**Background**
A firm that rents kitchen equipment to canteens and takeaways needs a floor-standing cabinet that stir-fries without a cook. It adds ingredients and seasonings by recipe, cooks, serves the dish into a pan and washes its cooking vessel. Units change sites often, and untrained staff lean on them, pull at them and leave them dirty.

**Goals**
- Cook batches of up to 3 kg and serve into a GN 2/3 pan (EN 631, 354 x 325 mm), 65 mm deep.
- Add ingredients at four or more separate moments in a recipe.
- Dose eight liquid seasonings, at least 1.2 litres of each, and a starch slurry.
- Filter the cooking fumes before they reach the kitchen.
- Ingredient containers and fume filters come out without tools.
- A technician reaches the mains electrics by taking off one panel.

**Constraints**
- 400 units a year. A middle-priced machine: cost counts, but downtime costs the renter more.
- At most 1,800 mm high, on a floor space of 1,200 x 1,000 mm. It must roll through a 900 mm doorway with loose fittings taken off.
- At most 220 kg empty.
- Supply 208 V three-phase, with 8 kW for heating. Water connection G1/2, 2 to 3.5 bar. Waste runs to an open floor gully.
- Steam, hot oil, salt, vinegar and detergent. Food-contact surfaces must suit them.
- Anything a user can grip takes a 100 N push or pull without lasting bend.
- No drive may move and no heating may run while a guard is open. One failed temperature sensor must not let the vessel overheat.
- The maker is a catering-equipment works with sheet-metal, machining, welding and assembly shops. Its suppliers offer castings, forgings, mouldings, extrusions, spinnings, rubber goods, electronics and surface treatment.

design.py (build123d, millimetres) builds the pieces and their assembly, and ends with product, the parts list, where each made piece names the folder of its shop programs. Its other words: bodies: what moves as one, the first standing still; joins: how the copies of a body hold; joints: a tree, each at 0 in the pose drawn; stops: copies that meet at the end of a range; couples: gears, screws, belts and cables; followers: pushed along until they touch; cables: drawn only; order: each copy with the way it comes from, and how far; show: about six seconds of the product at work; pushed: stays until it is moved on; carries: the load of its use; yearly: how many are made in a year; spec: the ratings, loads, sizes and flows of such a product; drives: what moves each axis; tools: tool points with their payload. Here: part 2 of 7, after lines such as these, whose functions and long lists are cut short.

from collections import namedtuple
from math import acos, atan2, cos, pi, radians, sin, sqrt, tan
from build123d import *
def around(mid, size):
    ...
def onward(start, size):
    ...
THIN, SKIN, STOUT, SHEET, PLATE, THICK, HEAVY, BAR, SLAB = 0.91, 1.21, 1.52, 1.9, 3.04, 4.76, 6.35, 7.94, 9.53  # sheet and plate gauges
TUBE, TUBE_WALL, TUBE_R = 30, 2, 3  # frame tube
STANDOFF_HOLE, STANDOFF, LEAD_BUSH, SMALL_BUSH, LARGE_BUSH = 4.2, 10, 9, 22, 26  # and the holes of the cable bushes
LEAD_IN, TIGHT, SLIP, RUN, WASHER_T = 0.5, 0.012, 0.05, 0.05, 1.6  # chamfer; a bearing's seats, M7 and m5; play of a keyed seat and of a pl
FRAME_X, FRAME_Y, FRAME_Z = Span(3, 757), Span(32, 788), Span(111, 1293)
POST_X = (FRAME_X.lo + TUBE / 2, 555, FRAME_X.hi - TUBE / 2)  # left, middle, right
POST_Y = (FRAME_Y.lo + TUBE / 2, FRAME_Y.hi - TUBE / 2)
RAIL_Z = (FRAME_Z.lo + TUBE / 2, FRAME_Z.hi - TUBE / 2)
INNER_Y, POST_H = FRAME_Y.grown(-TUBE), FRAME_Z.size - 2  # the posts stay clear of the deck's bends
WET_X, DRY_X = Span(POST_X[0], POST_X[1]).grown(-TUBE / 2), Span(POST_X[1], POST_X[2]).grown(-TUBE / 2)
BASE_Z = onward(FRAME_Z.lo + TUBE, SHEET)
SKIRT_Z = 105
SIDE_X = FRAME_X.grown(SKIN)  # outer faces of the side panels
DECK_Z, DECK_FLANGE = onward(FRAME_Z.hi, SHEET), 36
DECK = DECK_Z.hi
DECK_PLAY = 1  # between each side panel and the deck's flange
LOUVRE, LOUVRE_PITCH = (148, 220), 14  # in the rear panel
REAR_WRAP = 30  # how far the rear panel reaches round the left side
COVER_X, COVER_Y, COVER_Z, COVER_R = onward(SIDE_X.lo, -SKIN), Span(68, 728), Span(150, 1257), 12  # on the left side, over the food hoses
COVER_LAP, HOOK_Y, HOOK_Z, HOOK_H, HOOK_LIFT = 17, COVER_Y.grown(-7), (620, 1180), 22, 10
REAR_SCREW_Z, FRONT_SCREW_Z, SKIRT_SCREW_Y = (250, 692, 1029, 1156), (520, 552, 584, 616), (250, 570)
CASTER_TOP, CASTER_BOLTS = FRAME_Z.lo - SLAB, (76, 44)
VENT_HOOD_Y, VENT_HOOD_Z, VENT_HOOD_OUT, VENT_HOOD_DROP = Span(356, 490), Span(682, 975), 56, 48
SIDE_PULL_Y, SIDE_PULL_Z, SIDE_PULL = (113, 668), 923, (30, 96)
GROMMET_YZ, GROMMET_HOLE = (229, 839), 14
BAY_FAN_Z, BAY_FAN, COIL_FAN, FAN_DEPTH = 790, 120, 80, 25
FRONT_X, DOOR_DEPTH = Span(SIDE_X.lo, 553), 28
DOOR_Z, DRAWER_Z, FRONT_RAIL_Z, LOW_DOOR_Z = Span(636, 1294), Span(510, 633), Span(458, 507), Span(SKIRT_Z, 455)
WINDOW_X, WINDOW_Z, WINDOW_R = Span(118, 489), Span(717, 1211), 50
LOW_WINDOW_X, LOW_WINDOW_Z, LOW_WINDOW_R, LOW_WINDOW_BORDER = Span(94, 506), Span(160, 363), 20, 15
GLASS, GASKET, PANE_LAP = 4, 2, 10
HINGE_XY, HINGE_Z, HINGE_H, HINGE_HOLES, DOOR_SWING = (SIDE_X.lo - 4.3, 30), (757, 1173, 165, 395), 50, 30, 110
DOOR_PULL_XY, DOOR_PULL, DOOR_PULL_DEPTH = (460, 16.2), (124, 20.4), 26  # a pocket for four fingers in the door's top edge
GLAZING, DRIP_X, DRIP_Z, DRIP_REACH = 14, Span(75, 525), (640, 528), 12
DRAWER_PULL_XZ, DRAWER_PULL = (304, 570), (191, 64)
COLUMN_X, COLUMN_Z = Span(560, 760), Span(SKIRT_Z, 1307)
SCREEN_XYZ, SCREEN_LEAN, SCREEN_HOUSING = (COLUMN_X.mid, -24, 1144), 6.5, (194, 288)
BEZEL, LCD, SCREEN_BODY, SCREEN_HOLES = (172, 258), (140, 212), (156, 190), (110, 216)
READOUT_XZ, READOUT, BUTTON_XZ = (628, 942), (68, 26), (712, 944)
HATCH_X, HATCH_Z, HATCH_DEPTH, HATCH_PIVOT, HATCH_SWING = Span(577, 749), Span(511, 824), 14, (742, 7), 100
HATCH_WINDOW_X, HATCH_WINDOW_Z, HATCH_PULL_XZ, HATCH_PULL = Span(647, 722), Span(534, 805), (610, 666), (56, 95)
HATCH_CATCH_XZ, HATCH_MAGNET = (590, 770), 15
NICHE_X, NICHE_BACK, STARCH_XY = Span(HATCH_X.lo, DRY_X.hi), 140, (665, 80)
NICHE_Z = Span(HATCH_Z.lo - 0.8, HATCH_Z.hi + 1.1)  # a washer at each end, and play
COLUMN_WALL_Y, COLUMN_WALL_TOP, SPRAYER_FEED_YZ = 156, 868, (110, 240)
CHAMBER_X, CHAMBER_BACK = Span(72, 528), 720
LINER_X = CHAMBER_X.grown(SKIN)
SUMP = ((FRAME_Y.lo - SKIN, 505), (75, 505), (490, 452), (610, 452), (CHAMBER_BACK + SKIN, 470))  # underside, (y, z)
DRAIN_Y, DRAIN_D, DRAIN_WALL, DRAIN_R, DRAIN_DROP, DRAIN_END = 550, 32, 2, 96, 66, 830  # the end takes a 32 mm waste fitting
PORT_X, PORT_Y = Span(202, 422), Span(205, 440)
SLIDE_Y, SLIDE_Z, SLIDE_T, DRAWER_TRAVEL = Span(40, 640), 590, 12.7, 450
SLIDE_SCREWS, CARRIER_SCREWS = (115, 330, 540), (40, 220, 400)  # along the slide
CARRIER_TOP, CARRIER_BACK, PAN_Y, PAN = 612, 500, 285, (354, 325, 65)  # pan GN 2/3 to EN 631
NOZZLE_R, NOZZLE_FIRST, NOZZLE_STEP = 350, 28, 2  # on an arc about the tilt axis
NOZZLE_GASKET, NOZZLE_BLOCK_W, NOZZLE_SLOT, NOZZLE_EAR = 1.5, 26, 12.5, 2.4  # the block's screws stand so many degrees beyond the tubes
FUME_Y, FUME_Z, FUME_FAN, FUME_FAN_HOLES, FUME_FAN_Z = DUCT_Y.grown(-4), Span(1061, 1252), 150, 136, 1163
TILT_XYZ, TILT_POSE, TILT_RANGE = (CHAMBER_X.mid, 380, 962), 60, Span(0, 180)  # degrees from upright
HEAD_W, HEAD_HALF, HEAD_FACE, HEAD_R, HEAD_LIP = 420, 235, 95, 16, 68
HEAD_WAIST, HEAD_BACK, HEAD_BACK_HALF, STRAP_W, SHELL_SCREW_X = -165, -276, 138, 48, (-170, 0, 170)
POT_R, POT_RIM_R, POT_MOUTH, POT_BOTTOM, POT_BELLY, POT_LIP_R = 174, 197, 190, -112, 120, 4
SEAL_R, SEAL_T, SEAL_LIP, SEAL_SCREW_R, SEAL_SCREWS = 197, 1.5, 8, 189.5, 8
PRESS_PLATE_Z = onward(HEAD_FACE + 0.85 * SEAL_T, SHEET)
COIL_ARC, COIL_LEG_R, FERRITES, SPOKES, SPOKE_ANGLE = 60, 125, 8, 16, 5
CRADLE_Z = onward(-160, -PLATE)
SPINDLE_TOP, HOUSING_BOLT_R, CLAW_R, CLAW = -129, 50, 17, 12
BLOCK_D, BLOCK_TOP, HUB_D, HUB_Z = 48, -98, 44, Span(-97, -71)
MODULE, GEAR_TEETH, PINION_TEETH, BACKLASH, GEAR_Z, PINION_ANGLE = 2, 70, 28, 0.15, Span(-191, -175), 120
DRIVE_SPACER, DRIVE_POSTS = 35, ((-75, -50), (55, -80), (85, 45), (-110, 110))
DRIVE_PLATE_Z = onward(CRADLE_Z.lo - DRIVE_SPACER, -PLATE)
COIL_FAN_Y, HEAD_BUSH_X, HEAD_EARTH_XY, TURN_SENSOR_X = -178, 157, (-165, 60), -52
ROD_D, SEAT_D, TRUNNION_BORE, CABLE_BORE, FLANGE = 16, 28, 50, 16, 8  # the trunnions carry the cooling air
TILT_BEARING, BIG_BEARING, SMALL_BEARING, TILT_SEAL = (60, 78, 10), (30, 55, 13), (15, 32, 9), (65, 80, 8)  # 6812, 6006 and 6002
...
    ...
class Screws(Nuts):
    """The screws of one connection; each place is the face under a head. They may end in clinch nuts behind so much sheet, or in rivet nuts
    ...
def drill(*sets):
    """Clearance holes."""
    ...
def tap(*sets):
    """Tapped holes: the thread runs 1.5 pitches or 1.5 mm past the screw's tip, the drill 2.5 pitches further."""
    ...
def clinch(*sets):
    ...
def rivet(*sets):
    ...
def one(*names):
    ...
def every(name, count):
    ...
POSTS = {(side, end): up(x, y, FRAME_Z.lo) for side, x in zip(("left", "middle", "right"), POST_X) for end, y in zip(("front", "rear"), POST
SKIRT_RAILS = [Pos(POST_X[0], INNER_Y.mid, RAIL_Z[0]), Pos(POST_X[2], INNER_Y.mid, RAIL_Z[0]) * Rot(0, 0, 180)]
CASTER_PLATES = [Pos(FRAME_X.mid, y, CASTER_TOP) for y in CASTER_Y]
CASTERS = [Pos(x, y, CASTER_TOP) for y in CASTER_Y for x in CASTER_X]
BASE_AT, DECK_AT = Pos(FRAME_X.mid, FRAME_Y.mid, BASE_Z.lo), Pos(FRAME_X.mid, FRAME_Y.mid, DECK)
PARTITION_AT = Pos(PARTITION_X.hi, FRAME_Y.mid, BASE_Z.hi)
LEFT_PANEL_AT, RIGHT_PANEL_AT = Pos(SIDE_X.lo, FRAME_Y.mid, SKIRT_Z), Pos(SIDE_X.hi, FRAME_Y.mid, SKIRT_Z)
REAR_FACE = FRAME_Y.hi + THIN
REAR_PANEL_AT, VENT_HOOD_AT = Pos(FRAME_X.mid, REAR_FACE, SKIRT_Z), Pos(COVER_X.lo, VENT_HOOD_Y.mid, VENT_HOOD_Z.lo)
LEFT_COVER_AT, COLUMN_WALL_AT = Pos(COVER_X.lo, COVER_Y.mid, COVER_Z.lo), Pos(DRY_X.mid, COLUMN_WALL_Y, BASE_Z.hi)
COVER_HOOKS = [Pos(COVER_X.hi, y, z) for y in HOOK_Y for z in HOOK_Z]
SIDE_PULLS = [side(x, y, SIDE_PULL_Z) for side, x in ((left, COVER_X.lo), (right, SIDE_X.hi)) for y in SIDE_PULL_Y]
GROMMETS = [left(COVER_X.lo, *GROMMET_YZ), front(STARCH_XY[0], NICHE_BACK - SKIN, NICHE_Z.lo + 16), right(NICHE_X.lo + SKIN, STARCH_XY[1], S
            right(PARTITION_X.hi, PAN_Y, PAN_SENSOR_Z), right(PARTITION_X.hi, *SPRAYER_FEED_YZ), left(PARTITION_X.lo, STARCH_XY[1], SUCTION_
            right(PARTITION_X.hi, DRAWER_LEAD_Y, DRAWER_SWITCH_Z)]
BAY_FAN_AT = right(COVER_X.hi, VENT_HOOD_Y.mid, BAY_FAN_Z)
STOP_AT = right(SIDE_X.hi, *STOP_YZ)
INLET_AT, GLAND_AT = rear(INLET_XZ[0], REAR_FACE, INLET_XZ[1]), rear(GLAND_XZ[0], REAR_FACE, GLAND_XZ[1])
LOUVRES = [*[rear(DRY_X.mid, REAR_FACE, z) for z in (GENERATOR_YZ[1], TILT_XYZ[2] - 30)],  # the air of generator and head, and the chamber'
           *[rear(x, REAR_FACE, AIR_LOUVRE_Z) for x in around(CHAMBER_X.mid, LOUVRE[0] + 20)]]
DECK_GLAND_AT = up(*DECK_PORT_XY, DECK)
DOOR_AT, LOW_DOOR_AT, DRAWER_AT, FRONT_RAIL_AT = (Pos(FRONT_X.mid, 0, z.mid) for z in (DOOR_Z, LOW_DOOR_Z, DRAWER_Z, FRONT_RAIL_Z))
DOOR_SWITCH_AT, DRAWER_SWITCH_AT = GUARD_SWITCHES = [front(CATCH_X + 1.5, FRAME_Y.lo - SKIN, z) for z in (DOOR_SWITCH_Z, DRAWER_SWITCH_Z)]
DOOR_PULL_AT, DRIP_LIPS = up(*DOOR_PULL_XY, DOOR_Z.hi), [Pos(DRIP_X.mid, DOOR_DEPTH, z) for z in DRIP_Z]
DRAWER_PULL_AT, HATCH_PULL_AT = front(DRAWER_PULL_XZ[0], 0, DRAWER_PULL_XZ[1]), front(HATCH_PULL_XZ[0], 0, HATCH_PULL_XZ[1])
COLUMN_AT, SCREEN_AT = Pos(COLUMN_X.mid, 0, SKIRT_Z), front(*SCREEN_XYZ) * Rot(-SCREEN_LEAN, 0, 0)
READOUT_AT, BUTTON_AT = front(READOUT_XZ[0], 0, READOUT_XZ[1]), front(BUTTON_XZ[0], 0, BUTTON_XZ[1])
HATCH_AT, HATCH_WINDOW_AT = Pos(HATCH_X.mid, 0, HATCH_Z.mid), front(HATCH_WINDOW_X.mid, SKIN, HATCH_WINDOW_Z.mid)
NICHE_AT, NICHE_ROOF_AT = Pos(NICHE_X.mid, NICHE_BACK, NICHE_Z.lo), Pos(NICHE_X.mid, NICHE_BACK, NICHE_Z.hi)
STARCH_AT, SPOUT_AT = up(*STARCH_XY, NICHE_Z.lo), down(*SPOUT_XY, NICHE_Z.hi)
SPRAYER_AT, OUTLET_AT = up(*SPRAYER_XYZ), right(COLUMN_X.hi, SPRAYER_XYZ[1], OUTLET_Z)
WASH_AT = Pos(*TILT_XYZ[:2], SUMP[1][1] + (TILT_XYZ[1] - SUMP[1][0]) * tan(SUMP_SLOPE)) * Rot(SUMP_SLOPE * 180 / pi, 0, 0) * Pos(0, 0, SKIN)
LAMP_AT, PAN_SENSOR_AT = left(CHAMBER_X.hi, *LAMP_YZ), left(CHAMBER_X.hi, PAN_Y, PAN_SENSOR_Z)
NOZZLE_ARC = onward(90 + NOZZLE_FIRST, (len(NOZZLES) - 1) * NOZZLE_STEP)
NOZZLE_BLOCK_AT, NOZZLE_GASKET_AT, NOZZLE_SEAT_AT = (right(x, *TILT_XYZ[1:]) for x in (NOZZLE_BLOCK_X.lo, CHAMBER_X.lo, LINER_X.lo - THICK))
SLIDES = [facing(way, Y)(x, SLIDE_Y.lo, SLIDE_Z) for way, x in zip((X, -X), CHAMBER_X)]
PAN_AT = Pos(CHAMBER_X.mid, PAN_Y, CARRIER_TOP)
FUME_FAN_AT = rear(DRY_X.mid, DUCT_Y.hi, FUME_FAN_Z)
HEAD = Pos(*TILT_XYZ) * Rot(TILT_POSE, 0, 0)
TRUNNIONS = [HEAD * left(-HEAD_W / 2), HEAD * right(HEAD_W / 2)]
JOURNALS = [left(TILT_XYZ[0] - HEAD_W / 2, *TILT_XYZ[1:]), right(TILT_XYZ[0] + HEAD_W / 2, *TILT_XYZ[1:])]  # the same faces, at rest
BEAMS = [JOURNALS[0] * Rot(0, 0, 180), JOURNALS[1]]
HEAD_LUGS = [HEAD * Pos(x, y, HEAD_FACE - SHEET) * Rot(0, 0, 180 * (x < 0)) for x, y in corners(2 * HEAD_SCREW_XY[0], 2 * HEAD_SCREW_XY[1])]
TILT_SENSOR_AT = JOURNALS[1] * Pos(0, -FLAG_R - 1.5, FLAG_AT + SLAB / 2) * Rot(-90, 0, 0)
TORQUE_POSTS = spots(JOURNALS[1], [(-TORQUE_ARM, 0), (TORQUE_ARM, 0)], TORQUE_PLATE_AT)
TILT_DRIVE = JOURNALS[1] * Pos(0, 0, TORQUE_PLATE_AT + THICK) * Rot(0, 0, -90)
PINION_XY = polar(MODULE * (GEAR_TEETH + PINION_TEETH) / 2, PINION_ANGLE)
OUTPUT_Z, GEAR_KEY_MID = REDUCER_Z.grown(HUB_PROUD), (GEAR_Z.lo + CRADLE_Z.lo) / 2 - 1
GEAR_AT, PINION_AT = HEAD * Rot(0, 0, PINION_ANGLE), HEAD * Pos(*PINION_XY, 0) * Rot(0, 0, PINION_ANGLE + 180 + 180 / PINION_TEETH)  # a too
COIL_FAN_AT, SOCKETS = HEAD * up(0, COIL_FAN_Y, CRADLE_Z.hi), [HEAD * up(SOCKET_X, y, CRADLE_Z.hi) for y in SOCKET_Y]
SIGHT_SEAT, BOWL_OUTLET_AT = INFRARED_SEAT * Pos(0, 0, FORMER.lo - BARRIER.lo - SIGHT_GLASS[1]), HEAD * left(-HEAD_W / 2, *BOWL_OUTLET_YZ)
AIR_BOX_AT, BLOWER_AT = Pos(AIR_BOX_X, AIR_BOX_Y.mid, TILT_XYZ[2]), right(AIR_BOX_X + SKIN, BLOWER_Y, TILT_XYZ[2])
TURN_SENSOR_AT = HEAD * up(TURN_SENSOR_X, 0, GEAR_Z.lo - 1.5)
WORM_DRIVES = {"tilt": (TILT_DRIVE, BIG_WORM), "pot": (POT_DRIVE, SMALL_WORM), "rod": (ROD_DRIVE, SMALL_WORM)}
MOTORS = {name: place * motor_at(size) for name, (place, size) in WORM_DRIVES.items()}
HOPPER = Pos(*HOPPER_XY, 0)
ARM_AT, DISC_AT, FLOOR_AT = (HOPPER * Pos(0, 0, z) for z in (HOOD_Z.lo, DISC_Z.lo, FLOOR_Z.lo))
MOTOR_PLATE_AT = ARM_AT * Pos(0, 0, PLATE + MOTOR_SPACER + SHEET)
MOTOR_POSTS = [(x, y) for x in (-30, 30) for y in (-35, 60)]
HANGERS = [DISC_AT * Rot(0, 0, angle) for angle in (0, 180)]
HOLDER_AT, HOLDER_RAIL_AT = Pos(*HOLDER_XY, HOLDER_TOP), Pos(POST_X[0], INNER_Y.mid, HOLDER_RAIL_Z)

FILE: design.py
BOX_DIMPLES = [side(way * (HANGER_R - BOX_PIN - PIN_NOSE + 0.3 * DIMPLE_DRILL + DIMPLE), 0, z) for side, way in ((right, 1), (left, -1)) for z in PIN_HEIGHTS[:2]]
LEDGES = [HOPPER * Rot(0, 0, angle) * Pos(0, 0, BOX_Z + BOX_H - BOX_WALL) for angle in (0, 180)]
GUSSETS = [Pos(x, TOWER_Y.lo - PLATE, FLOOR_Z.hi) for x in (FLOOR_X.lo, FLOOR_X.hi - PLATE)]
JAWS = [HOPPER * side(JAW_X.lo, 0, z) for side, z in zip((down, up), FORK_SLOT)]
RELEASE_STOP_AT = FLOOR_AT * Pos(RELEASE_STOP_X, 0, PLATE)
TRAP_AT, AUX_AT = front(TRAP_X, TRAP_SHAFT_Y.hi, TRAP_Z), front(AUX_XZ[0], TRAP_SHAFT_Y.hi, AUX_XZ[1])
AUX_BOX_AT = Pos(AUX_XZ[0], AUX_Y.mid, AUX_XZ[1] - AUX_H / 2)
BUSHES = [front(TRAP_X, TRAP_BUSH_Y, TRAP_Z), front(AUX_XZ[0], AUX_BUSH_Y, AUX_XZ[1])]
GEARMOTORS = [MOTOR_PLATE_AT * Rot(0, 180, 0), TRAP_AT * Pos(0, 0, TRAP_SHAFT_Y.hi - TOWER_Y.lo - SHEET), AUX_AT * Pos(0, 0, TRAP_SHAFT_Y.hi - MAST_Y.lo - SHEET)]
AUX_MAGNETS = spots(AUX_BOX_AT, corners(*AUX_FEET), -AUX_FOOT)
HOME_FLAGS = [shaft * Rot(0, 0, HOME_ANGLE) * Pos(0, 0, HOME_FLAG_AT) for shaft in (TRAP_AT, AUX_AT)]
INDEX_SENSOR_AT, BOX_SENSOR_AT = HOPPER * down(0, INDEX_R, DISC_Z.hi + 1.5), front(HOPPER_XY[0] + 20, TOWER_Y.lo - 25, PIN_Z[1] - 30)
RAIL_BAR_AT = front(TRAY_X.mid, TOWER_Y.lo - HEAVY, TRAY_RAIL_Z)
CARRIAGE_Y = TOWER_Y.lo - HEAVY - 13  # top of an MGN12H block
TRAY_AT = Pos(TRAY_X.mid, TRAY_Y.lo, TRAY_TOP)
TRAY_WALLS = [TRAY_AT, TRAY_AT * Pos(0, TRAY_Y.size - SHEET, 0)]
FLAP_XZ = (FLAP_HEEL + (FLAP_RISE + FLAP_CURL) * cos(pi / 4), CAM_TOP + (FLAP_RISE - FLAP_CURL) * sin(pi / 4))
FLAP_AT = Pos(FLAP_XZ[0], TRAY_Y.mid, FLAP_XZ[1])
FLAP_ROD_AT = Pos(FLAP_HEEL, FLAP_ROD_Y.lo, CAM_TOP) * Rot(0, -45, 0) * rear(FLAP_ROD_UP, 0, -FLAP_ROD_D / 2)
PEDESTAL_AT, DRIVE_BOX_AT = Pos(PEDESTAL_X.mid, PEDESTAL_Y.lo, DECK), Pos(DRIVE_BOX_X.lo, DRIVE_BOX_Y.lo, DECK)
STEPPERS = [front(BAFFLE_SCREW_XZ[0], BAFFLE_MOTOR_Y, BAFFLE_SCREW_XZ[1]), left(DRIVE_BOX_X.lo + SHEET, *TRAY_SCREW_YZ)]
LEAD_NUTS = [front(BAFFLE_SCREW_XZ[0], BAFFLE_Y.hi + 2 * SHEET, BAFFLE_SCREW_XZ[1]), left(TRAY_X.hi, *TRAY_SCREW_YZ)]
BAFFLE_AT = Pos(BAFFLE_X.mid, BAFFLE_Y.mid, BAFFLE_Z.lo)
GUIDES = [Pos(BAFFLE_X.mid, GUIDE_Y.mid, DECK) * Rot(0, 0, angle) * Pos(-BAFFLE_X.size / 2 - 0.3, 0, 0) for angle in (0, 180)]
BAFFLE_MOUNT_AT = Pos(BAFFLE_SCREW_XZ[0], BAFFLE_MOTOR_Y, DECK)
SENSOR_EAR_AT = left(BAFFLE_SCREW_XZ[0] + 28, BAFFLE_Y.hi + BAFFLE_TRAVEL + 3, BAFFLE_SCREW_XZ[1])
HOME_SENSORS = [  # release arm, aux hopper, baffle (open) and tray: the sensor's face, and how far behind that the sheet is which its nuts clamp
    *[(flag * Pos(HOME_R, 0, -HOME_GAP), HOME_FLAG_AT - HOME_GAP + TOWER_Y.lo - TRAP_SHAFT_Y.hi) for flag in HOME_FLAGS],
    (SENSOR_EAR_AT * Pos(0, 0, 13 - HOME_GAP), 13 - HOME_GAP), (left(TRAY_X.hi + HOME_GAP, *TRAY_HOME_YZ), DRIVE_BOX_X.lo - TRAY_X.hi - HOME_GAP)]
HOME_HOLES = [place * Pos(0, 0, -back) for place, back in HOME_SENSORS]

# liquids and electrics
TANK_SEATS = [Pos(x, TANK_Y.mid, SHELF_TOP) for x in TANK_X]
SHELF_AT, PUMP_PLATE_AT = Pos(CHAMBER_X.mid, TANK_Y.mid, SHELF_TOP), Pos(CHAMBER_X.mid, PUMP_Y, BASE_Z.hi)
PUMPS = [front(x, PUMP_Y, PUMP_Z) for x in PUMP_X]
WATER_TANK_AT, WASH_PUMP_AT, WASH_VALVE_AT = (up(*xy, BASE_Z.hi) for xy in (WATER_TANK_XY, WASH_PUMP_XY, WASH_VALVE_XY))
WATER_TANK, WASH_PUMP, WASH_VALVE = Unit(180, 190, 180), Unit(170, 60, 70), Unit(110, 40, 70)
GENERATOR_AT, SUPPLY_24_AT, SUPPLY_12_AT, *DRIVERS = (right(PARTITION_X.hi, *yz) for yz in (GENERATOR_YZ, SUPPLY_24_YZ, SUPPLY_12_YZ, *DRIVER_YZ))
EARTH_STUDS, EARTH_SHEETS = [right(PARTITION_X.hi, *EARTH_YZ), HEAD * up(*HEAD_EARTH_XY, CRADLE_Z.hi)], (SKIN, PLATE)
PORT_TRIM_AT = right(PARTITION_X.hi, *PARTITION_PORT)
DIN_RAIL_AT, SHORT_DIN_RAIL_AT = right(PARTITION_X.hi, DIN_Y.mid, DIN_Z), right(PARTITION_X.hi, SHORT_DIN_Y.mid, SHORT_DIN_Z)
DIN_SEATS = {name: right(PARTITION_X.hi, y, DIN_Z if name in MAINS_UNITS else SHORT_DIN_Z) for name, (y, _) in DIN_UNITS.items()}
MAIN_BOARD_AT, FEEDER_BOARD_AT = right(PARTITION_X.lo + STANDOFF, *MAIN_BOARD_YZ), right(DRIVE_BOX_X.lo + STANDOFF, *FEEDER_BOARD_YZ)
MAIN_BOARD_HOLES, FEEDER_BOARD_HOLES = (corners(w - 2 * BOARD_INSET, h - 2 * BOARD_INSET) + circle_of(h / 2 - 18, 2, 90) for w, h in (MAIN_BOARD, FEEDER_BOARD))
STANDOFFS = spots(MAIN_BOARD_AT, MAIN_BOARD_HOLES, -STANDOFF) + spots(FEEDER_BOARD_AT, FEEDER_BOARD_HOLES, -STANDOFF)

# cable bushes, by the sheet that they snap into
SMALL_BUSHES = {"Drive box wall-1": left(DRIVE_BOX_X.lo, *BRIDGE_YZ), "Mast-1": left(MAST_X.lo, *BRIDGE_YZ),
                "Tower-1, side": right(TOWER_X.hi, *BRIDGE_YZ), "Tower-1, face": front(HOPPER_XY[0], TOWER_Y.lo, ARM_TOP - 17)}
BLOWER_BUSH_AT, SPIRAL_BUSH_AT = left(AIR_BOX_X, BLOWER_Y + 45, TILT_XYZ[2] - 56), rear(SPIRAL_X[1], AIR_BOX_Y.hi, TILT_XYZ[2] + SPIRAL_R.hi)
LARGE_BUSHES = {"Head cradle-1": HEAD * down(HEAD_BUSH_X, 0, CRADLE_Z.lo), **{f"Trunnion beam-{k}": beam * Pos(CROSSING_Y - TILT_XYZ[1], 0, BEAM_IN) for k, beam in enumerate(BEAMS, 1)}}

# panel fittings: where each sits, its thread, and the sheet that its nut clamps
BULKHEADS = {
    "Wash nozzle-1": (WASH_AT, 16, SKIN), "Bowl outlet-1": (BOWL_OUTLET_AT, 16, PLATE), "Fill spout-1": (SPOUT_AT, 16, SHEET),
    "Chamber lamp-1": (LAMP_AT, 16, SKIN), "Sprayer outlet-1": (OUTLET_AT, 16, SKIN), "Water inlet valve-1": (INLET_AT, 20.955, THIN),
    "Power button-1": (BUTTON_AT, 22, SKIN), "Stop button-1": (STOP_AT, 22, SKIN), "Cable gland-1": (GLAND_AT, 25, THIN), "Deck gland-1": (DECK_GLAND_AT, 25, SHEET),
    "Pan sensor-1": (PAN_SENSOR_AT, 30, SKIN), **{f"Head socket-{k}": (place, 16, PLATE) for k, place in enumerate(SOCKETS, 1)},
}
PANEL_THREADS = {16: ("M16", 1.5), 20.955: ("G1_2", 1.814), 22: ("M22", 1), 25: ("M25", 1.5), 30: ("M30", 1.5)}
M8_SENSORS = {"Turn sensor-1": (TURN_SENSOR_AT, GEAR_Z.lo - 1.5 - DRIVE_PLATE_Z.lo),
              "Index sensor-1": (INDEX_SENSOR_AT, HOOD_Z.lo + PLATE - DISC_Z.hi - 1.5), "Box sensor-1": (BOX_SENSOR_AT, 21 - PLATE),
              "Tilt home sensor-1": (TILT_SENSOR_AT, BEAM_H / 2 - FLAG_R - 1.5)}  # face to lock nut


def panel_nuts(d):
    return [place * down(0, 0, -sheet) for place, thread, sheet in BULKHEADS.values() if thread == d]


def feet(unit):
    """The screw holes in the two foot flanges of a bought unit."""
    return corners(unit.w - 20, unit.h + 14)


def fan_holes(size):
    return corners(*[{80: 71.5, 120: 105}[size]] * 2)


# ================================================================ screws; those in the head, the drives and the feeder get medium thread locker
CASTER_SCREWS = Screws("ISO7380 M8x12", [s for caster in CASTERS for s in spots(caster, corners(*CASTER_BOLTS), -3, True)])
LEFT_SCREWS, RIGHT_SCREWS = (Screws("ISO7380 M4x10", [side(x, POST_Y[0], z) for z in FRONT_SCREW_Z] + [side(x, y, RAIL_Z[0]) for y in SKIRT_SCREW_Y], [post, post, rail], tube=SKIN)
                             for side, x, post, rail in zip((left, right), SIDE_X, one("Left front post", "Right front post"), every("Skirt rail", 2)))
WRAP_SCREWS = Screws("ISO7380 M4x10", [left(SIDE_X.lo - THIN, POST_Y[1], z) for z in REAR_SCREW_Z], "Left rear post-1", tube=THIN + SKIN)
RIGHT_REAR_SCREWS = Screws("ISO7380 M4x10", [right(SIDE_X.hi, POST_Y[1], z) for z in REAR_SCREW_Z], "Right rear post-1", tube=SKIN)
REAR_SCREWS = Screws("ISO7380 M4x10", [rear(POST_X[2], REAR_FACE, z) for z in REAR_SCREW_Z], "Right rear post-1", tube=THIN)
BAY_FAN_SCREWS = Screws("ISO7380 M4x30", spots(BAY_FAN_AT, fan_holes(BAY_FAN), FAN_DEPTH), "Left cover-1", FAN_DEPTH + SKIN)
HINGE_LEAF_Y = (14, POST_Y[0])  # screws in door and post
POST_HINGE_SCREWS = Screws("ISO7380 M4x12", [left(SIDE_X.lo - 2, HINGE_LEAF_Y[1], z + s) for z in HINGE_Z for s in around(0, HINGE_HOLES)], "Left front post-1", tube=2 + SKIN)
DOOR_HINGE_SCREWS, LOW_HINGE_SCREWS = (Screws("ISO7380 M4x6", [left(SIDE_X.lo - 2, HINGE_LEAF_Y[0], z + s) for z in pair for s in around(0, HINGE_HOLES)], door, 2 + SKIN)
                                       for pair, door in zip((HINGE_Z[:2], HINGE_Z[2:]), one("Chamber door", "Seasoning door")))
HATCH_PIVOTS = Screws("ISO7380 M4x8", [down(*HATCH_PIVOT, NICHE_Z.lo - SHEET), up(*HATCH_PIVOT, NICHE_Z.hi + SHEET)])  # pins that clamp nothing
SCREEN_SCREWS = Screws("ISO7380 M3x5", spots(SCREEN_AT, corners(*SCREEN_HOLES), -SKIN, True))
STARCH_SCREWS = Screws("ISO7380 M4x8", spots(STARCH_AT, [(-35, 0), (35, 0)], -SHEET, True))
NOZZLE_SCREWS = Screws("ISO4017 M4x12", spots(NOZZLE_BLOCK_AT, [polar(NOZZLE_R, angle) for angle in NOZZLE_ARC.grown(NOZZLE_EAR)], THICK))  # over the food, so without sockets
WALL_SLIDE_SCREWS = Screws("ISO7380 M4x5", [s for slide in SLIDES for s in spots(slide, [(u, 0) for u in SLIDE_SCREWS], -SKIN, True)])  # set with sealant
CARRIER_SLIDE_SCREWS = Screws("ISO7380 M4x8", [s for slide in SLIDES for s in spots(slide, [(u, 0) for u in CARRIER_SCREWS], SLIDE_T + SHEET)])
FUME_FAN_SCREWS = Screws("ISO7380 M4x8", spots(FUME_FAN_AT, corners(FUME_FAN_HOLES, FUME_FAN_HOLES), 4), "Duct rear-1", 4 + SKIN)
HOLDER_SCREWS = Screws("ISO7380 M4x14", [left(COVER_X.lo - PLATE, y, HOLDER_RAIL_Z) for y in HOLDER_Y.grown(-15)], "Holder rail-1", tube=PLATE + 2 * SKIN)  # they also keep the cover on its hooks
HOLDER_FOOT_SCREWS = Screws("ISO7380 M4x8", [left(COVER_X.lo - PLATE, y, HOLDER_TOP + 30) for y in HOLDER_Y.grown(-15)], "Left cover-1", PLATE + SKIN)

TRUNNION_SCREWS = Screws("ISO4762 M6x16", [s for place in TRUNNIONS for s in spots(place, circle_of(TRUNNION_BOLT_R, 6), FLANGE)], one("Left cheek", "Right cheek"), FLANGE + PLATE)
JOURNAL_SCREWS = Screws("ISO4762 M6x16", [s for place in JOURNALS for s in spots(place, circle_of(TRUNNION_HOUSING_R, 4, 45), JOURNAL_SHIM.hi + FLANGE)], every("Trunnion beam", 2), FLANGE + THIN + PLATE)
FLAG_SCREW = Screws("ISO4026 M5x10", [TRUNNIONS[1] * rear(0, TILT_BEARING[0] / 2 + 10, FLAG_AT + SLAB / 2)])
AIR_BOX_SCREWS = Screws("ISO7380 M4x8", [side(AIR_BOX_X + 13, y, z) for side, z in zip((down, up), around(TILT_XYZ[2], BEAM_H)) for y in AIR_BOX_Y.grown(-20)], "Air box-1", PLATE + SKIN)
BLOWER_SCREWS = Screws("ISO7380 M4x40", spots(BLOWER_AT, BLOWER_HOLES, BLOWER[1]), "Air box-1", BLOWER[1] + SKIN)
TILT_REDUCER_SCREWS = Screws("ISO4762 M8x16", spots(TILT_DRIVE, circle_of(BIG_WORM.bolt_r, 4, 45), -THICK, True))
TORQUE_SCREWS = Screws("ISO4762 M10x20", [place * Pos(0, 0, THICK) for place in TORQUE_POSTS])
MOTOR_SCREWS = {name: Screws(f"ISO4762 M{size.motor_bolt}x{2 * size.motor_bolt + 4}", spots(MOTORS[name], corners(size.motor_holes, size.motor_holes), 6)) for name, (_, size) in WORM_DRIVES.items()}
HOUSING_SCREWS = Screws("ISO4762 M6x16", spots(HEAD, circle_of(HOUSING_BOLT_R, 4, 45), CRADLE_Z.hi + FLANGE), "Head cradle-1", FLANGE + PLATE)
GEAR_SCREW = Screws("ISO4026 M5x10", [GEAR_AT * rear(0, SEAT_D / 2 + 10, GEAR_Z.hi + 5.5)])
HEAD_REDUCER_SCREWS = Screws("ISO7380 M6x12", [s for xy in (PINION_XY, (0, 0)) for s in spots(HEAD * Pos(*xy, 0), circle_of(SMALL_WORM.bolt_r, 4, 45), DRIVE_PLATE_Z.hi)])
DRIVE_POST_NUTS = Nuts("Clinch", 6, spots(HEAD, DRIVE_POSTS, CRADLE_Z.hi), "Head cradle-1")
DRIVE_PLATE_SCREWS = Screws("ISO7380 M6x12", spots(HEAD, DRIVE_POSTS, DRIVE_PLATE_Z.lo, True))
PINION_END_SCREW, ROD_END_SCREW = (Screws("ISO7380 M6x12", spots(HEAD, [xy], OUTPUT_Z.lo - WASHER_T, True)) for xy in (PINION_XY, (0, 0)))
COIL_SCREWS = Screws("ISO4762 M5x16", spots(HEAD, circle_of(COIL_LEG_R, 4, 45), CRADLE_Z.lo, True))
COIL_FAN_SCREWS = Screws("ISO7380 M4x30", spots(COIL_FAN_AT, fan_holes(COIL_FAN), FAN_DEPTH), "Head cradle-1", FAN_DEPTH + PLATE)

SHELL_SCREWS = Screws("ISO7380 M3x5", [HEAD * side(x, way * (HEAD_HALF - 2), CRADLE_Z.hi + 20) for side, way in ((front, -1), (rear, 1)) for x in SHELL_SCREW_X])
STRAP_SCREWS = Screws("ISO7380 M4x6", spots(HEAD, [(x, y) for y in around(0, STRAP_W / 2) for x in SHELL_SCREW_X], HEAD_BACK, True), "Shell strap-1", SKIN + SHEET)
FACE_SCREWS = Screws("ISO7380 M4x6", [lug * Pos(0, 0, SHEET) for lug in HEAD_LUGS], every("Head lug", 4), 2 * SHEET)
SEAL_RING_SCREWS = Screws("ISO7380 M4x8", spots(HEAD, circle_of(SEAL_SCREW_R, SEAL_SCREWS, 180 / SEAL_SCREWS), PRESS_PLATE_Z.hi), "Head front-1", PRESS_PLATE_Z.hi - HEAD_FACE + SHEET)
BLOCK_SCREWS = Screws("ISO10642 M4x25", spots(GEAR_AT, circle_of(CLAW_R, 3), BLOCK_TOP))  # set with food-grade sealant
CLAWS = spots(GEAR_AT, circle_of(CLAW_R, 3, 60), POT_BOTTOM)
HUB_SCREW = Screws("ISO7380 M6x12", [HEAD * up(0, 0, HUB_Z.hi + WASHER_T + 0.5)])

FOOT_SCREWS = Screws("ISO7380 M4x8", [side(x, y, FOOT_SCREW_Z) for side, x in zip((left, right), TOWER_X.grown(PLATE)) for y in TOWER_Y.grown(-25)], "Tower-1", PLATE + SHEET)
TOWER_BACK_SCREWS = Screws("ISO7380 M4x6", [side(x, TOWER_Y.hi - 40, z) for side, x in zip((left, right), TOWER_X) for z in (FOOT_TOP + 14, TOWER_SCREW_Z)], "Tower back-1", 2 * SHEET)
STIFFENER_SCREWS = Screws("ISO7380 M4x6", [front(x, TOWER_Y.lo, TOWER_SCREW_Z) for x in TOWER_SCREW_X], "Tower stiffener-1", 2 * SHEET)
HOOD_SCREWS = Screws("ISO7380 M3x5", [right(HOOD_X.hi, y, HOOD_Z.lo + 25) for y in (330, 420, 510)])
NECK_SCREWS = Screws("ISO7380 M4x10", spots(ARM_AT, circle_of(30, 4, 45), -4, True), "Hopper arm-1", 4 + PLATE)
MOTOR_PLATE_SCREWS = Screws("ISO7380 M3x25", spots(MOTOR_PLATE_AT, MOTOR_POSTS))
GEARMOTOR_SCREWS = [Screws("ISO7380 M4x8", spots(place, GEARMOTOR_HOLES, SHEET)) for place in GEARMOTORS]
SHAFT_SCREWS = [Screws(f"ISO4026 M4x{length}", [place * rear(0, 3 + length, 10)]) for place, length in zip(GEARMOTORS, (6, 5, 5))]  # on the motors' flats
DISC_SCREW = Screws("ISO7380 M6x12", [DISC_AT * down(0, 0, -WASHER_T)])
HANGER_SCREWS = Screws("ISO10642 M4x16", [s for place in HANGERS for s in spots(place, [(HANGER_R - 16, -8), (HANGER_R - 16, 8)], SLAB)], every("Rack hanger", 2), SLAB + PLATE)
GATE_SCREWS = Screws("ISO10642 M4x16", spots(DISC_AT, [(-55, GATE_Y + 16), (55, GATE_Y + 16)], SLAB), "Rack frame-1", SLAB + PLATE)
PIN_NUTS = Nuts("Clinch", PIN_THREAD, [HOPPER * side(way * (HANGER_R - PLATE), 0, z) for side, way in ((left, 1), (right, -1)) for z in PIN_Z], every("Rack hanger", 2))
FLOOR_SCREWS = Screws("ISO7380 M4x8", [front(x, TOWER_Y.lo - PLATE, z) for x in FLOOR_X.grown(-22) for z in (FLOOR_Z.hi + 30, PIN_Z[1], FLOOR_BACK_TOP - 16)], "Tower-1", PLATE + SHEET)
HOME_FLAG_SCREWS = [Screws("ISO4026 M4x5", [flag * rear(0, FLAG_HUB, HEAVY / 2)]) for flag in HOME_FLAGS]
MAST_SCREWS = Screws("ISO7380 M4x6", [rear(MAST_X.lo + 14, MAST_Y.hi + SKIN, z) for z in (DECK + 40, 1530, MAST_TOP - 40)], "Mast-1", SKIN + SHEET)
RAIL_BAR_SCREWS = Screws("ISO7380 M4x12", [front(x, TOWER_Y.lo - HEAVY, RAIL_BAR_Z.hi - 8) for x in (170, 183, 300, 440, 645)], one(*4 * ["Tower"], "Mast"), HEAVY + SHEET)
TRAY_RAIL_SCREWS = Screws("ISO4762 M3x8", [front(x, TOWER_Y.lo - HEAVY - 3.5, TRAY_RAIL_Z) for x in TRAY_RAIL_X[:9:2] + TRAY_RAIL_X[9:10]])
CARRIAGE_SCREWS = Screws("ISO7380 M3x5", spots(RAIL_BAR_AT, corners(20, 20), 13 + SHEET))
FLAP_PIVOTS = Screws("ISO7380 M3x10", [side(FLAP_XZ[0], y, FLAP_XZ[1]) for side, y in zip((front, rear), TRAY_Y)])  # pins that clamp nothing
STEPPER_SCREWS = [Screws("ISO7380 M3x6", spots(place, corners(NEMA17_HOLES, NEMA17_HOLES), SHEET)) for place in STEPPERS]
LEAD_NUT_SCREWS = [Screws("ISO7380 M3x5", spots(place, [(-NUT_HOLES / 2, 0), (NUT_HOLES / 2, 0)], SHEET)) for place in LEAD_NUTS]
GUIDE_BOLTS = Screws("ISO10642 M4x12", [s for guide in GUIDES for s in spots(guide, [((GUIDE_GROOVE - GUIDE_W) / 2, y) for y in GUIDE_SCREWS], GUIDE_H)], "Deck-1", GUIDE_H + SHEET)
BAFFLE_MOUNT_SCREWS = Screws("ISO7380 M4x6", spots(BAFFLE_MOUNT_AT, [(32, 14), (52, 14)], SHEET), "Deck-1", 2 * SHEET)
BAFFLE_STOP = Screws("ISO4762 M4x6", [up(BAFFLE_SCREW_XZ[0], BAFFLE_Y.lo - 3.5, DECK)], "Deck-1", SHEET)  # the shut baffle meets its head
BAFFLE_COVER_SCREWS = Screws("ISO7380 M4x6", spots(BAFFLE_MOUNT_AT, [(0, -15), (48, -15)], BAFFLE_COVER_TOP - DECK), "Baffle mount-1", SKIN + SHEET)
DRIVE_BOX_SCREWS = Screws("ISO7380 M4x6", [up(DRIVE_BOX_X.lo + 13, y, DRIVE_BOX_TOP) for y in (DRIVE_BOX_Y.lo + 30, DRIVE_BOX_Y.hi - 40)], "Drive box wall-1", SKIN + SHEET)

PUMP_SCREWS = Screws("ISO7380 M3x6", [s for pump in PUMPS for s in spots(pump, [(0, -PUMP_HOLES / 2), (0, PUMP_HOLES / 2)], 2)], "Pump plate-1", 2 + SHEET)
WATER_SCREWS = Screws("ISO7380 M4x6", [s for place, unit in ((WATER_TANK_AT, WATER_TANK), (WASH_PUMP_AT, WASH_PUMP), (WASH_VALVE_AT, WASH_VALVE)) for s in spots(place, feet(unit), 2)],
                      "Base plate-1", 2 + SHEET)
UNIT_SCREWS = Screws("ISO7380 M4x6", [s for place, unit in ((GENERATOR_AT, GENERATOR), (SUPPLY_24_AT, SUPPLY_24), (SUPPLY_12_AT, SUPPLY_12), *[(d, DRIVER) for d in DRIVERS]) for s in spots(place, feet(unit), 2)],
                     "Partition-1", 2 + SKIN)
DIN_SCREWS = Screws("ISO7380 M4x5", spots(DIN_RAIL_AT, [(u, 0) for u in (*around(0, DIN_Y.size - 30), 0)], 1) + spots(SHORT_DIN_RAIL_AT, [(u, 0) for u in (*around(0, SHORT_DIN_Y.size - 30), 0)], 1),
                    "Partition-1", 1 + SKIN)
MAIN_BOARD_SCREWS, FEEDER_BOARD_SCREWS = (Screws("ISO7380 M3x6", spots(place, points, BOARD_T)) for place, points in ((MAIN_BOARD_AT, MAIN_BOARD_HOLES), (FEEDER_BOARD_AT, FEEDER_BOARD_HOLES)))

# ================================================================ frame: 304 tube and plate, TIG welded
def frame_tube(axis, span):
    for size, r, mode in ((TUBE, TUBE_R, Mode.ADD), (TUBE - 2 * TUBE_WALL, TUBE_R - TUBE_WALL, CUT)):
        push(oblong(around(0, size), around(0, size), r), axis, span, mode)


def post(key, *sets):
    with BuildPart() as part:
        frame_tube("z", (0, POST_H))
        with datum(POSTS[key]):
            rivet(*sets)
    return part.part


def make_left_front_post():
    return post(("left", "front"), LEFT_SCREWS, POST_HINGE_SCREWS)


def make_right_front_post():
    return post(("right", "front"), RIGHT_SCREWS)


def make_left_rear_post():
    return post(("left", "rear"), WRAP_SCREWS)


def make_right_rear_post():
    return post(("right", "rear"), RIGHT_REAR_SCREWS, REAR_SCREWS)


def make_middle_rear_post():
    return post(("middle", "rear"))


def make_middle_front_post():
    with BuildPart() as part:
        frame_tube("z", (0, POST_H))
        with datum(POSTS["middle", "front"]):
            holes(GUARD_SWITCHES, 13)
            holes(GUARD_SWITCHES, 12, (-40, -20))  # M12 x 1
    return part.part


def make_skirt_rail():
    with BuildPart() as part:
        frame_tube("y", around(0, INNER_Y.size))
        with datum(SKIRT_RAILS[0]):
            rivet(LEFT_SCREWS)
    return part.part


def make_holder_rail():
    """Backs the left panel where the box holder hangs."""
    with BuildPart() as part:
        frame_tube("y", around(0, INNER_Y.size))
        with datum(HOLDER_RAIL_AT):
            rivet(HOLDER_SCREWS)
    return part.part


def make_depth_rail():
    with BuildPart() as part:
        frame_tube("y", around(0, INNER_Y.size))
    return part.part


def make_long_rail():
    with BuildPart() as part:
        frame_tube("x", around(0, WET_X.size))
    return part.part


def make_short_rail():
    with BuildPart() as part:
        frame_tube("x", around(0, DRY_X.size))
    return part.part


def make_caster_plate():
    end = FRAME_X.size / 2
    side = [(-end, 35, 3), (-240, 35), (-220, 15, 10), (130, 15, 10), (150, 35), (end, 35, 3)]
    with BuildPart() as part:
        plate("z", (0, SLAB), side + [(x, -y, *r) for x, y, *r in side[::-1]])
        with datum(CASTER_PLATES[0]):
            tap(CASTER_SCREWS)
    return part.part


def make_base_plate():
    with BuildPart() as part, datum(BASE_AT):
        block(FRAME_X.grown(-1), INNER_Y.grown(-1), BASE_Z)
        windows([up(DRY_X.mid, 200 + 20 * k, BASE_Z.lo) for k in range(22)], 110, 8, 3)  # cooling air
        holes([up(DRY_X.mid, COLUMN_WALL_Y - 20, BASE_Z.lo)], 12)  # drains the column
        clinch(WATER_SCREWS)
    return part.part


def make_partition():
    """Parts the wet bays from the dry one, and carries the electrics."""
    with BuildPart() as part, datum(PARTITION_AT):
        block(PARTITION_X, FRAME_Y.grown(-2), (BASE_Z.hi, PARTITION_TOP))
        windows([PORT_TRIM_AT], *PARTITION_PORT_SIZE, 2)
        holes([right(PARTITION_X.hi, SLIDE_Y.lo + u, SLIDE_Z) for u in SLIDE_SCREWS], 14)
        holes(GROMMETS[3:6] + GROMMETS[7:], GROMMET_HOLE)
        holes(STANDOFFS, STANDOFF_HOLE)
        holes(EARTH_STUDS[:1], 5)
        clinch(UNIT_SCREWS, DIN_SCREWS)
    return part.part


def make_column_wall():
    """Shuts the starch niche and the sprayer's hose off from the electrics.."""
    with BuildPart() as part, datum(COLUMN_WALL_AT):
        strip("x", (PARTITION_X.hi, FRAME_X.hi - 1), [(COLUMN_WALL_Y, BASE_Z.hi), (COLUMN_WALL_Y, COLUMN_WALL_TOP), (FRAME_Y.lo + 2, COLUMN_WALL_TOP)], THIN)
        block((DRY_X.hi - 1, FRAME_X.hi), (FRAME_Y.lo, INNER_Y.lo + 1), around(COLUMN_WALL_TOP, 4), mode=CUT)
        holes(GROMMETS[6:7], GROMMET_HOLE)
    return part.part


def make_trunnion_beam():
    """A channel from post to post that carries one tilt bearing."""
    back, half = BEAM_IN - PLATE, BEAM_H / 2
    with BuildPart() as part:
        strip("x", [y - TILT_XYZ[1] for y in INNER_Y], [(-half, back + BEAM_W), (-half, back), (half, back), (half, back + BEAM_W)], PLATE)
        holes([up(0, 0, back)], JOURNAL_PILOT)
        with datum(BEAMS[1]):
            holes([LARGE_BUSHES["Trunnion beam-2"]], LARGE_BUSH)
            holes([TILT_SENSOR_AT], 8, (-40, 0))  # M8 x 1
            clinch(JOURNAL_SCREWS)
        with datum(BEAMS[0]):
            drill(AIR_BOX_SCREWS)
    return part.part


def make_air_box():
    """Shuts the left beam round its trunnion, into which the blower drives the head's cooling air.."""
    high, lip, web = around(TILT_XYZ[2], BEAM_H - 2 * PLATE), AIR_BOX_X + AIR_BOX_LIP, LINER_X.lo - PLATE
    z0, z1 = high.grown(-SKIN - 0.2)
    with BuildPart() as part, datum(AIR_BOX_AT):
        pan("x", AIR_BOX_X, AIR_BOX_Y, high, AIR_BOX_LIP, SKIN)
        for end in (onward(AIR_BOX_Y.lo, SKIN), onward(AIR_BOX_Y.hi, -SKIN)):
            push(outline([(lip, z0), (web, z0, 2), (web, z1, 2), (lip, z1)], chamfer), "y", end)
        slots_in_circle(BLOWER_AT, 76, 10, 7)
        holes([BLOWER_BUSH_AT], LEAD_BUSH)
        holes([SPIRAL_BUSH_AT], SMALL_BUSH)
        clinch(AIR_BOX_SCREWS, BLOWER_SCREWS)
    return part.part


# ================================================================ skin
def make_deck():
    """Its front flange lies on the frame; the others leave room for the frame's scatter and the panels."""
    with BuildPart() as part, datum(DECK_AT):
        pan("z", DECK, SIDE_X.grown(SHEET + DECK_PLAY), (FRAME_Y.lo - SHEET, FRAME_Y.hi + SHEET + 2 * DECK_PLAY), -DECK_FLANGE, SHEET)
        block((COLUMN_X.lo - 3, COLUMN_X.hi + 5), (0, FRAME_Y.lo + SHEET), (DECK - DECK_FLANGE, DECK), mode=CUT)
        block(PORT_X, PORT_Y, DECK_Z, 15, mode=CUT)
        holes([DECK_GLAND_AT], 25.5)
        clinch(GUIDE_BOLTS, BAFFLE_MOUNT_SCREWS, BAFFLE_STOP)
    return part.part


def side_sheet(x):
    block(x, (FRAME_Y.lo + 0.5, FRAME_Y.hi - 2), (SKIRT_Z, FRAME_Z.hi - 8))
    drill(LEFT_SCREWS, RIGHT_SCREWS, WRAP_SCREWS, RIGHT_REAR_SCREWS, POST_HINGE_SCREWS, HOLDER_SCREWS)


def slots_in_circle(place, d, pitch=12, width=7):
    """A fan's grille: slots that keep a finger out."""
    for k in range(-int(d / 2 / pitch) + 1, int(d / 2 / pitch)):
        windows([place * Pos(0, k * pitch)], round(2 * ((d / 2) ** 2 - (abs(k) * pitch + width / 2) ** 2) ** 0.5), width, 3)


def make_left_panel():
    """A surround, with a band along the holder's rail; the cover lies on it."""
    x, opening, band = (SIDE_X.lo, FRAME_X.lo), COVER_Z.grown(-COVER_LAP), around(HOLDER_RAIL_Z, TUBE + 4)
    with BuildPart() as part, datum(LEFT_PANEL_AT):
        side_sheet(x)
        for z in ((opening.lo, band.lo), (band.hi, opening.hi)):
            block(x, COVER_Y.grown(-COVER_LAP), z, 10, "x", CUT)
        windows([hook * right(0, 0, (HOOK_H - HOOK_LIFT - 1) / 2) for hook in COVER_HOOKS], PLATE + 2, HOOK_H + HOOK_LIFT + 1)
    return part.part


def make_left_cover():
    """Comes off alone, without a door or another panel: it drops off four hooks."""
    with BuildPart() as part, datum(LEFT_COVER_AT):
        block(COVER_X, COVER_Y, COVER_Z, COVER_R, "x")
        slots_in_circle(BAY_FAN_AT, BAY_FAN - 6)  # under the hood
        windows(SIDE_PULLS, SIDE_PULL[0] - 10, SIDE_PULL[1] - 10, 2)
        holes(GROMMETS[:1], GROMMET_HOLE)
        drill(HOLDER_SCREWS)
        clinch(BAY_FAN_SCREWS, HOLDER_FOOT_SCREWS)
    return part.part


def make_cover_hook():
    behind, tip = SKIN + 0.2, HOOK_H + HOOK_LIFT - 1
    with BuildPart() as part:
        plate("y", around(0, PLATE), [(0, 0), (behind + 7, 0, 2), (behind + 7, tip, 2), (behind + 2, tip), (behind, HOOK_H + 4), (behind, HOOK_H), (0, HOOK_H)])
    return part.part


def make_right_panel():
    with BuildPart() as part, datum(RIGHT_PANEL_AT):
        side_sheet((FRAME_X.hi, SIDE_X.hi))
        windows(SIDE_PULLS, SIDE_PULL[0] - 10, SIDE_PULL[1] - 10, 2)
        holes([STOP_AT], 22.5)
    return part.part


def make_rear_panel():
    """Wraps the left side only, so that the right panel, over the electrics, comes off alone."""
    with BuildPart() as part, datum(REAR_PANEL_AT):
        pan("y", REAR_FACE, (SIDE_X.lo - THIN, SIDE_X.hi), (SKIRT_Z, DECK - DECK_FLANGE - 0.5), -REAR_WRAP, THIN, "u-")
        slots_in_circle(rear(DRY_X.mid, REAR_FACE, FUME_FAN_Z), FUME_FAN - 8)
        windows(LOUVRES, LOUVRE[0] - 10, LOUVRE[1] - 10, 2)
        holes([rear(CHAMBER_X.mid, REAR_FACE, SUMP[2][1] + SKIN - DRAIN_DROP - DRAIN_R)], DRAIN_D + 4)
        holes([INLET_AT], 21.5)
        holes([GLAND_AT], 25.5)
        drill(WRAP_SCREWS, REAR_SCREWS)
    return part.part


def make_vent_hood():
    out, eave, half = -VENT_HOOD_OUT, VENT_HOOD_Z.size - VENT_HOOD_DROP, VENT_HOOD_Y.size / 2
    with BuildPart() as part:
        pan("x", out, (-half, half), (0, eave - 2), VENT_HOOD_OUT, SKIN, "u- u+")
        strip("y", around(0, VENT_HOOD_Y.size - 4 * SKIN), [(out, eave - 10), (out, eave), (-1, VENT_HOOD_Z.size)], -SKIN)
        for side in (onward(-half, SKIN), onward(half, -SKIN)):
            plate("y", side, [(out + 4, eave - 2), (0, eave - 2), (0, VENT_HOOD_Z.size), (out + 4, eave + 3)])
    return part.part


def make_front_rail():
    with BuildPart() as part:
        pan("y", 0, around(0, FRONT_X.size), around(0, FRONT_RAIL_Z.size), FRAME_Y.lo, SKIN)
        with datum(FRONT_RAIL_AT):
            block(CHAMBER_X, (SUMP[0][0], FRAME_Y.lo), around(FRONT_RAIL_Z.hi, 6), mode=CUT)  # for the sump's upstand
    return part.part


def door_skin(seat, z, window, screws, pulls=()):
    with BuildPart() as part, datum(seat):
        pan("y", 0, FRONT_X, z, DOOR_DEPTH - SKIN, SKIN)
        block(window[0], (0, SKIN), window[1], window[2], "y", CUT)
        for pull in pulls:
            windows([pull * Pos(0, 2)], DOOR_PULL[0] + 0.4, DOOR_PULL[1] + 4.4, 2)  # open toward the lining
        clinch(screws)
    return part.part


def door_lining(seat, z, window):
    """The inner skin, of magnetic 430 for the catches."""
    with BuildPart() as part, datum(seat):
        inside = onward(DOOR_DEPTH, -SKIN)
        block(FRONT_X, inside, z, 2, "y")
        block(window[0].grown(GLAZING), inside, window[1].grown(GLAZING), window[2] + GLAZING, "y", CUT)
    return part.part


def gasket(window, border=0):
    (w, h), r = (window[0].size, window[1].size), window[2]
    with BuildPart() as part:
        with BuildSketch():
            RectangleRounded(w + 2 * PANE_LAP, h + 2 * PANE_LAP, r + PANE_LAP)
            RectangleRounded(w - 2 * border, h - 2 * border, r - border / 2, mode=CUT)
        extrude(amount=-GASKET)
    return part.part


def pane(window):
    with BuildPart() as part:
        with BuildSketch(Plane.XY.offset(-GASKET)):
            RectangleRounded(window[0].size + 2 * PANE_LAP, window[1].size + 2 * PANE_LAP, window[2] + PANE_LAP)
        extrude(amount=-GLASS)
    return part.part


WINDOW, LOW_WINDOW, HATCH_WINDOW = (WINDOW_X, WINDOW_Z, WINDOW_R), (LOW_WINDOW_X, LOW_WINDOW_Z, LOW_WINDOW_R), (HATCH_WINDOW_X, HATCH_WINDOW_Z, 8)


def make_chamber_door():
    return door_skin(DOOR_AT, DOOR_Z, WINDOW, DOOR_HINGE_SCREWS, [DOOR_PULL_AT])


def make_chamber_door_lining():
    return door_lining(DOOR_AT, DOOR_Z, WINDOW)


def make_chamber_gasket():
    return gasket(WINDOW)

def make_seasoning_door():
    return door_skin(LOW_DOOR_AT, LOW_DOOR_Z, LOW_WINDOW, LOW_HINGE_SCREWS)


def make_seasoning_door_lining():
    return door_lining(LOW_DOOR_AT, LOW_DOOR_Z, LOW_WINDOW)


def make_seasoning_gasket():
    return gasket(LOW_WINDOW, LOW_WINDOW_BORDER)


def make_hatch_gasket():
    return gasket(HATCH_WINDOW)


def make_drawer_front():
    with BuildPart() as part, datum(DRAWER_AT):
        pan("y", 0, FRONT_X, DRAWER_Z, DOOR_DEPTH - SKIN, SKIN)
        windows([DRAWER_PULL_AT], DRAWER_PULL[0] - 10, DRAWER_PULL[1] - 10, 2)
    return part.part


def make_drawer_lining():
    with BuildPart() as part, datum(DRAWER_AT):
        block(FRONT_X, onward(DOOR_DEPTH, -SKIN), DRAWER_Z, 2, "y")
    return part.part


def make_drip_lip():
    """Sheds what runs down door or drawer behind the sump's upstand.."""
    with BuildPart() as part:
        strip("x", around(0, DRIP_X.size), [(0, 2 * DRIP_REACH), (0, DRIP_REACH), (DRIP_REACH, 0)], THIN)
    return part.part


def make_pan_carrier():
    (x0, x1), low = CHAMBER_X.grown(-SLIDE_T), SLIDE_Z - 18
    with BuildPart() as part, datum(PAN_AT):
        strip("y", (DOOR_DEPTH, CARRIER_BACK), [(x0, low), (x0, CARRIER_TOP), (x1, CARRIER_TOP), (x1, low)], -SHEET)
        windows([PAN_AT], PAN[0] - 24, PAN[1] - 24, 26)
        windows([up(CHAMBER_X.mid, DOOR_DEPTH + DRIP_REACH + 2, CARRIER_TOP)], 390, 18, 6)  # drains
        drill(CARRIER_SLIDE_SCREWS)
    return part.part


def make_column():
    with BuildPart() as part, datum(COLUMN_AT):
        pan("y", 0, COLUMN_X, COLUMN_Z, FRAME_Y.lo, SKIN)
        strip("x", COLUMN_X.grown(-SKIN - 0.2), [(20, COLUMN_Z.hi), (FRAME_Y.lo + 6, COLUMN_Z.hi), (FRAME_Y.lo + 6, DECK)], -SKIN)
        windows([front(COLUMN_X.mid, 0, SCREEN_XYZ[2])], SCREEN_BODY[0] + 8, SCREEN_HOLES[1] + 36, 6)
        windows([READOUT_AT], READOUT[0] - 6, READOUT[1] - 6, 1)
        block(HATCH_X.grown(1.5), (0, SKIN), HATCH_Z.grown(1.5), 2, "y", CUT)
        holes([BUTTON_AT], 22.5)
        holes([OUTLET_AT], 16.5)
    return part.part


def make_screen_housing():
    with BuildPart() as part:
        pan("z", 0, around(0, SCREEN_HOUSING[0]), around(0, SCREEN_HOUSING[1]), -50, SKIN)
        windows([up()], SCREEN_BODY[0] + 1, SCREEN_BODY[1] + 1, 2)
        with datum(SCREEN_AT):
            block(COLUMN_X, (0, 60), COLUMN_Z, mode=CUT)
            drill(SCREEN_SCREWS)
    return part.part


def make_hatch():
    with BuildPart() as part, datum(HATCH_AT):
        pan("y", 0, HATCH_X, HATCH_Z, HATCH_DEPTH, SKIN)
        windows([HATCH_WINDOW_AT], HATCH_WINDOW_X.size, HATCH_WINDOW_Z.size, HATCH_WINDOW[2])
        windows([HATCH_PULL_AT], HATCH_PULL[0] - 10, HATCH_PULL[1] - 10, 2)
        holes(HATCH_PIVOTS.places, 4.2)
    return part.part


def make_hatch_keeper():
    """Of magnetic 430, for the hatch's magnet.."""
    with BuildPart() as part:
        block((-9, HATCH_CATCH_XZ[0] - NICHE_X.lo - SKIN), around(0, 24), onward(HATCH_MAGNET, SHEET))
    return part.part


def make_niche():
    x0, x1 = NICHE_X
    with BuildPart() as part, datum(NICHE_AT):
        strip("z", NICHE_Z, [(x0, HATCH_DEPTH), (x0, NICHE_BACK), (x1, NICHE_BACK), (x1, FRAME_Y.lo)], -SKIN)
        holes(GROMMETS[1:3], GROMMET_HOLE, (-4, 4))  # lead and hose
    return part.part


def niche_plate(z):
    x0, x1, ear = NICHE_X.lo - 2, NICHE_X.hi, FRAME_Y.lo - 2
    plate("z", z, [(x0, SKIN), (FRAME_X.hi - 1, SKIN), (FRAME_X.hi - 1, ear), (x1, ear), (x1, NICHE_BACK), (x0, NICHE_BACK)])
    tap(HATCH_PIVOTS)


def make_niche_floor():
    with BuildPart() as part, datum(NICHE_AT):
        niche_plate(onward(NICHE_Z.lo, -SHEET))
        holes([up(NICHE_X.lo + 16, NICHE_BACK - 16, NICHE_Z.lo)], 8)  # drain
        drill(STARCH_SCREWS)
    return part.part
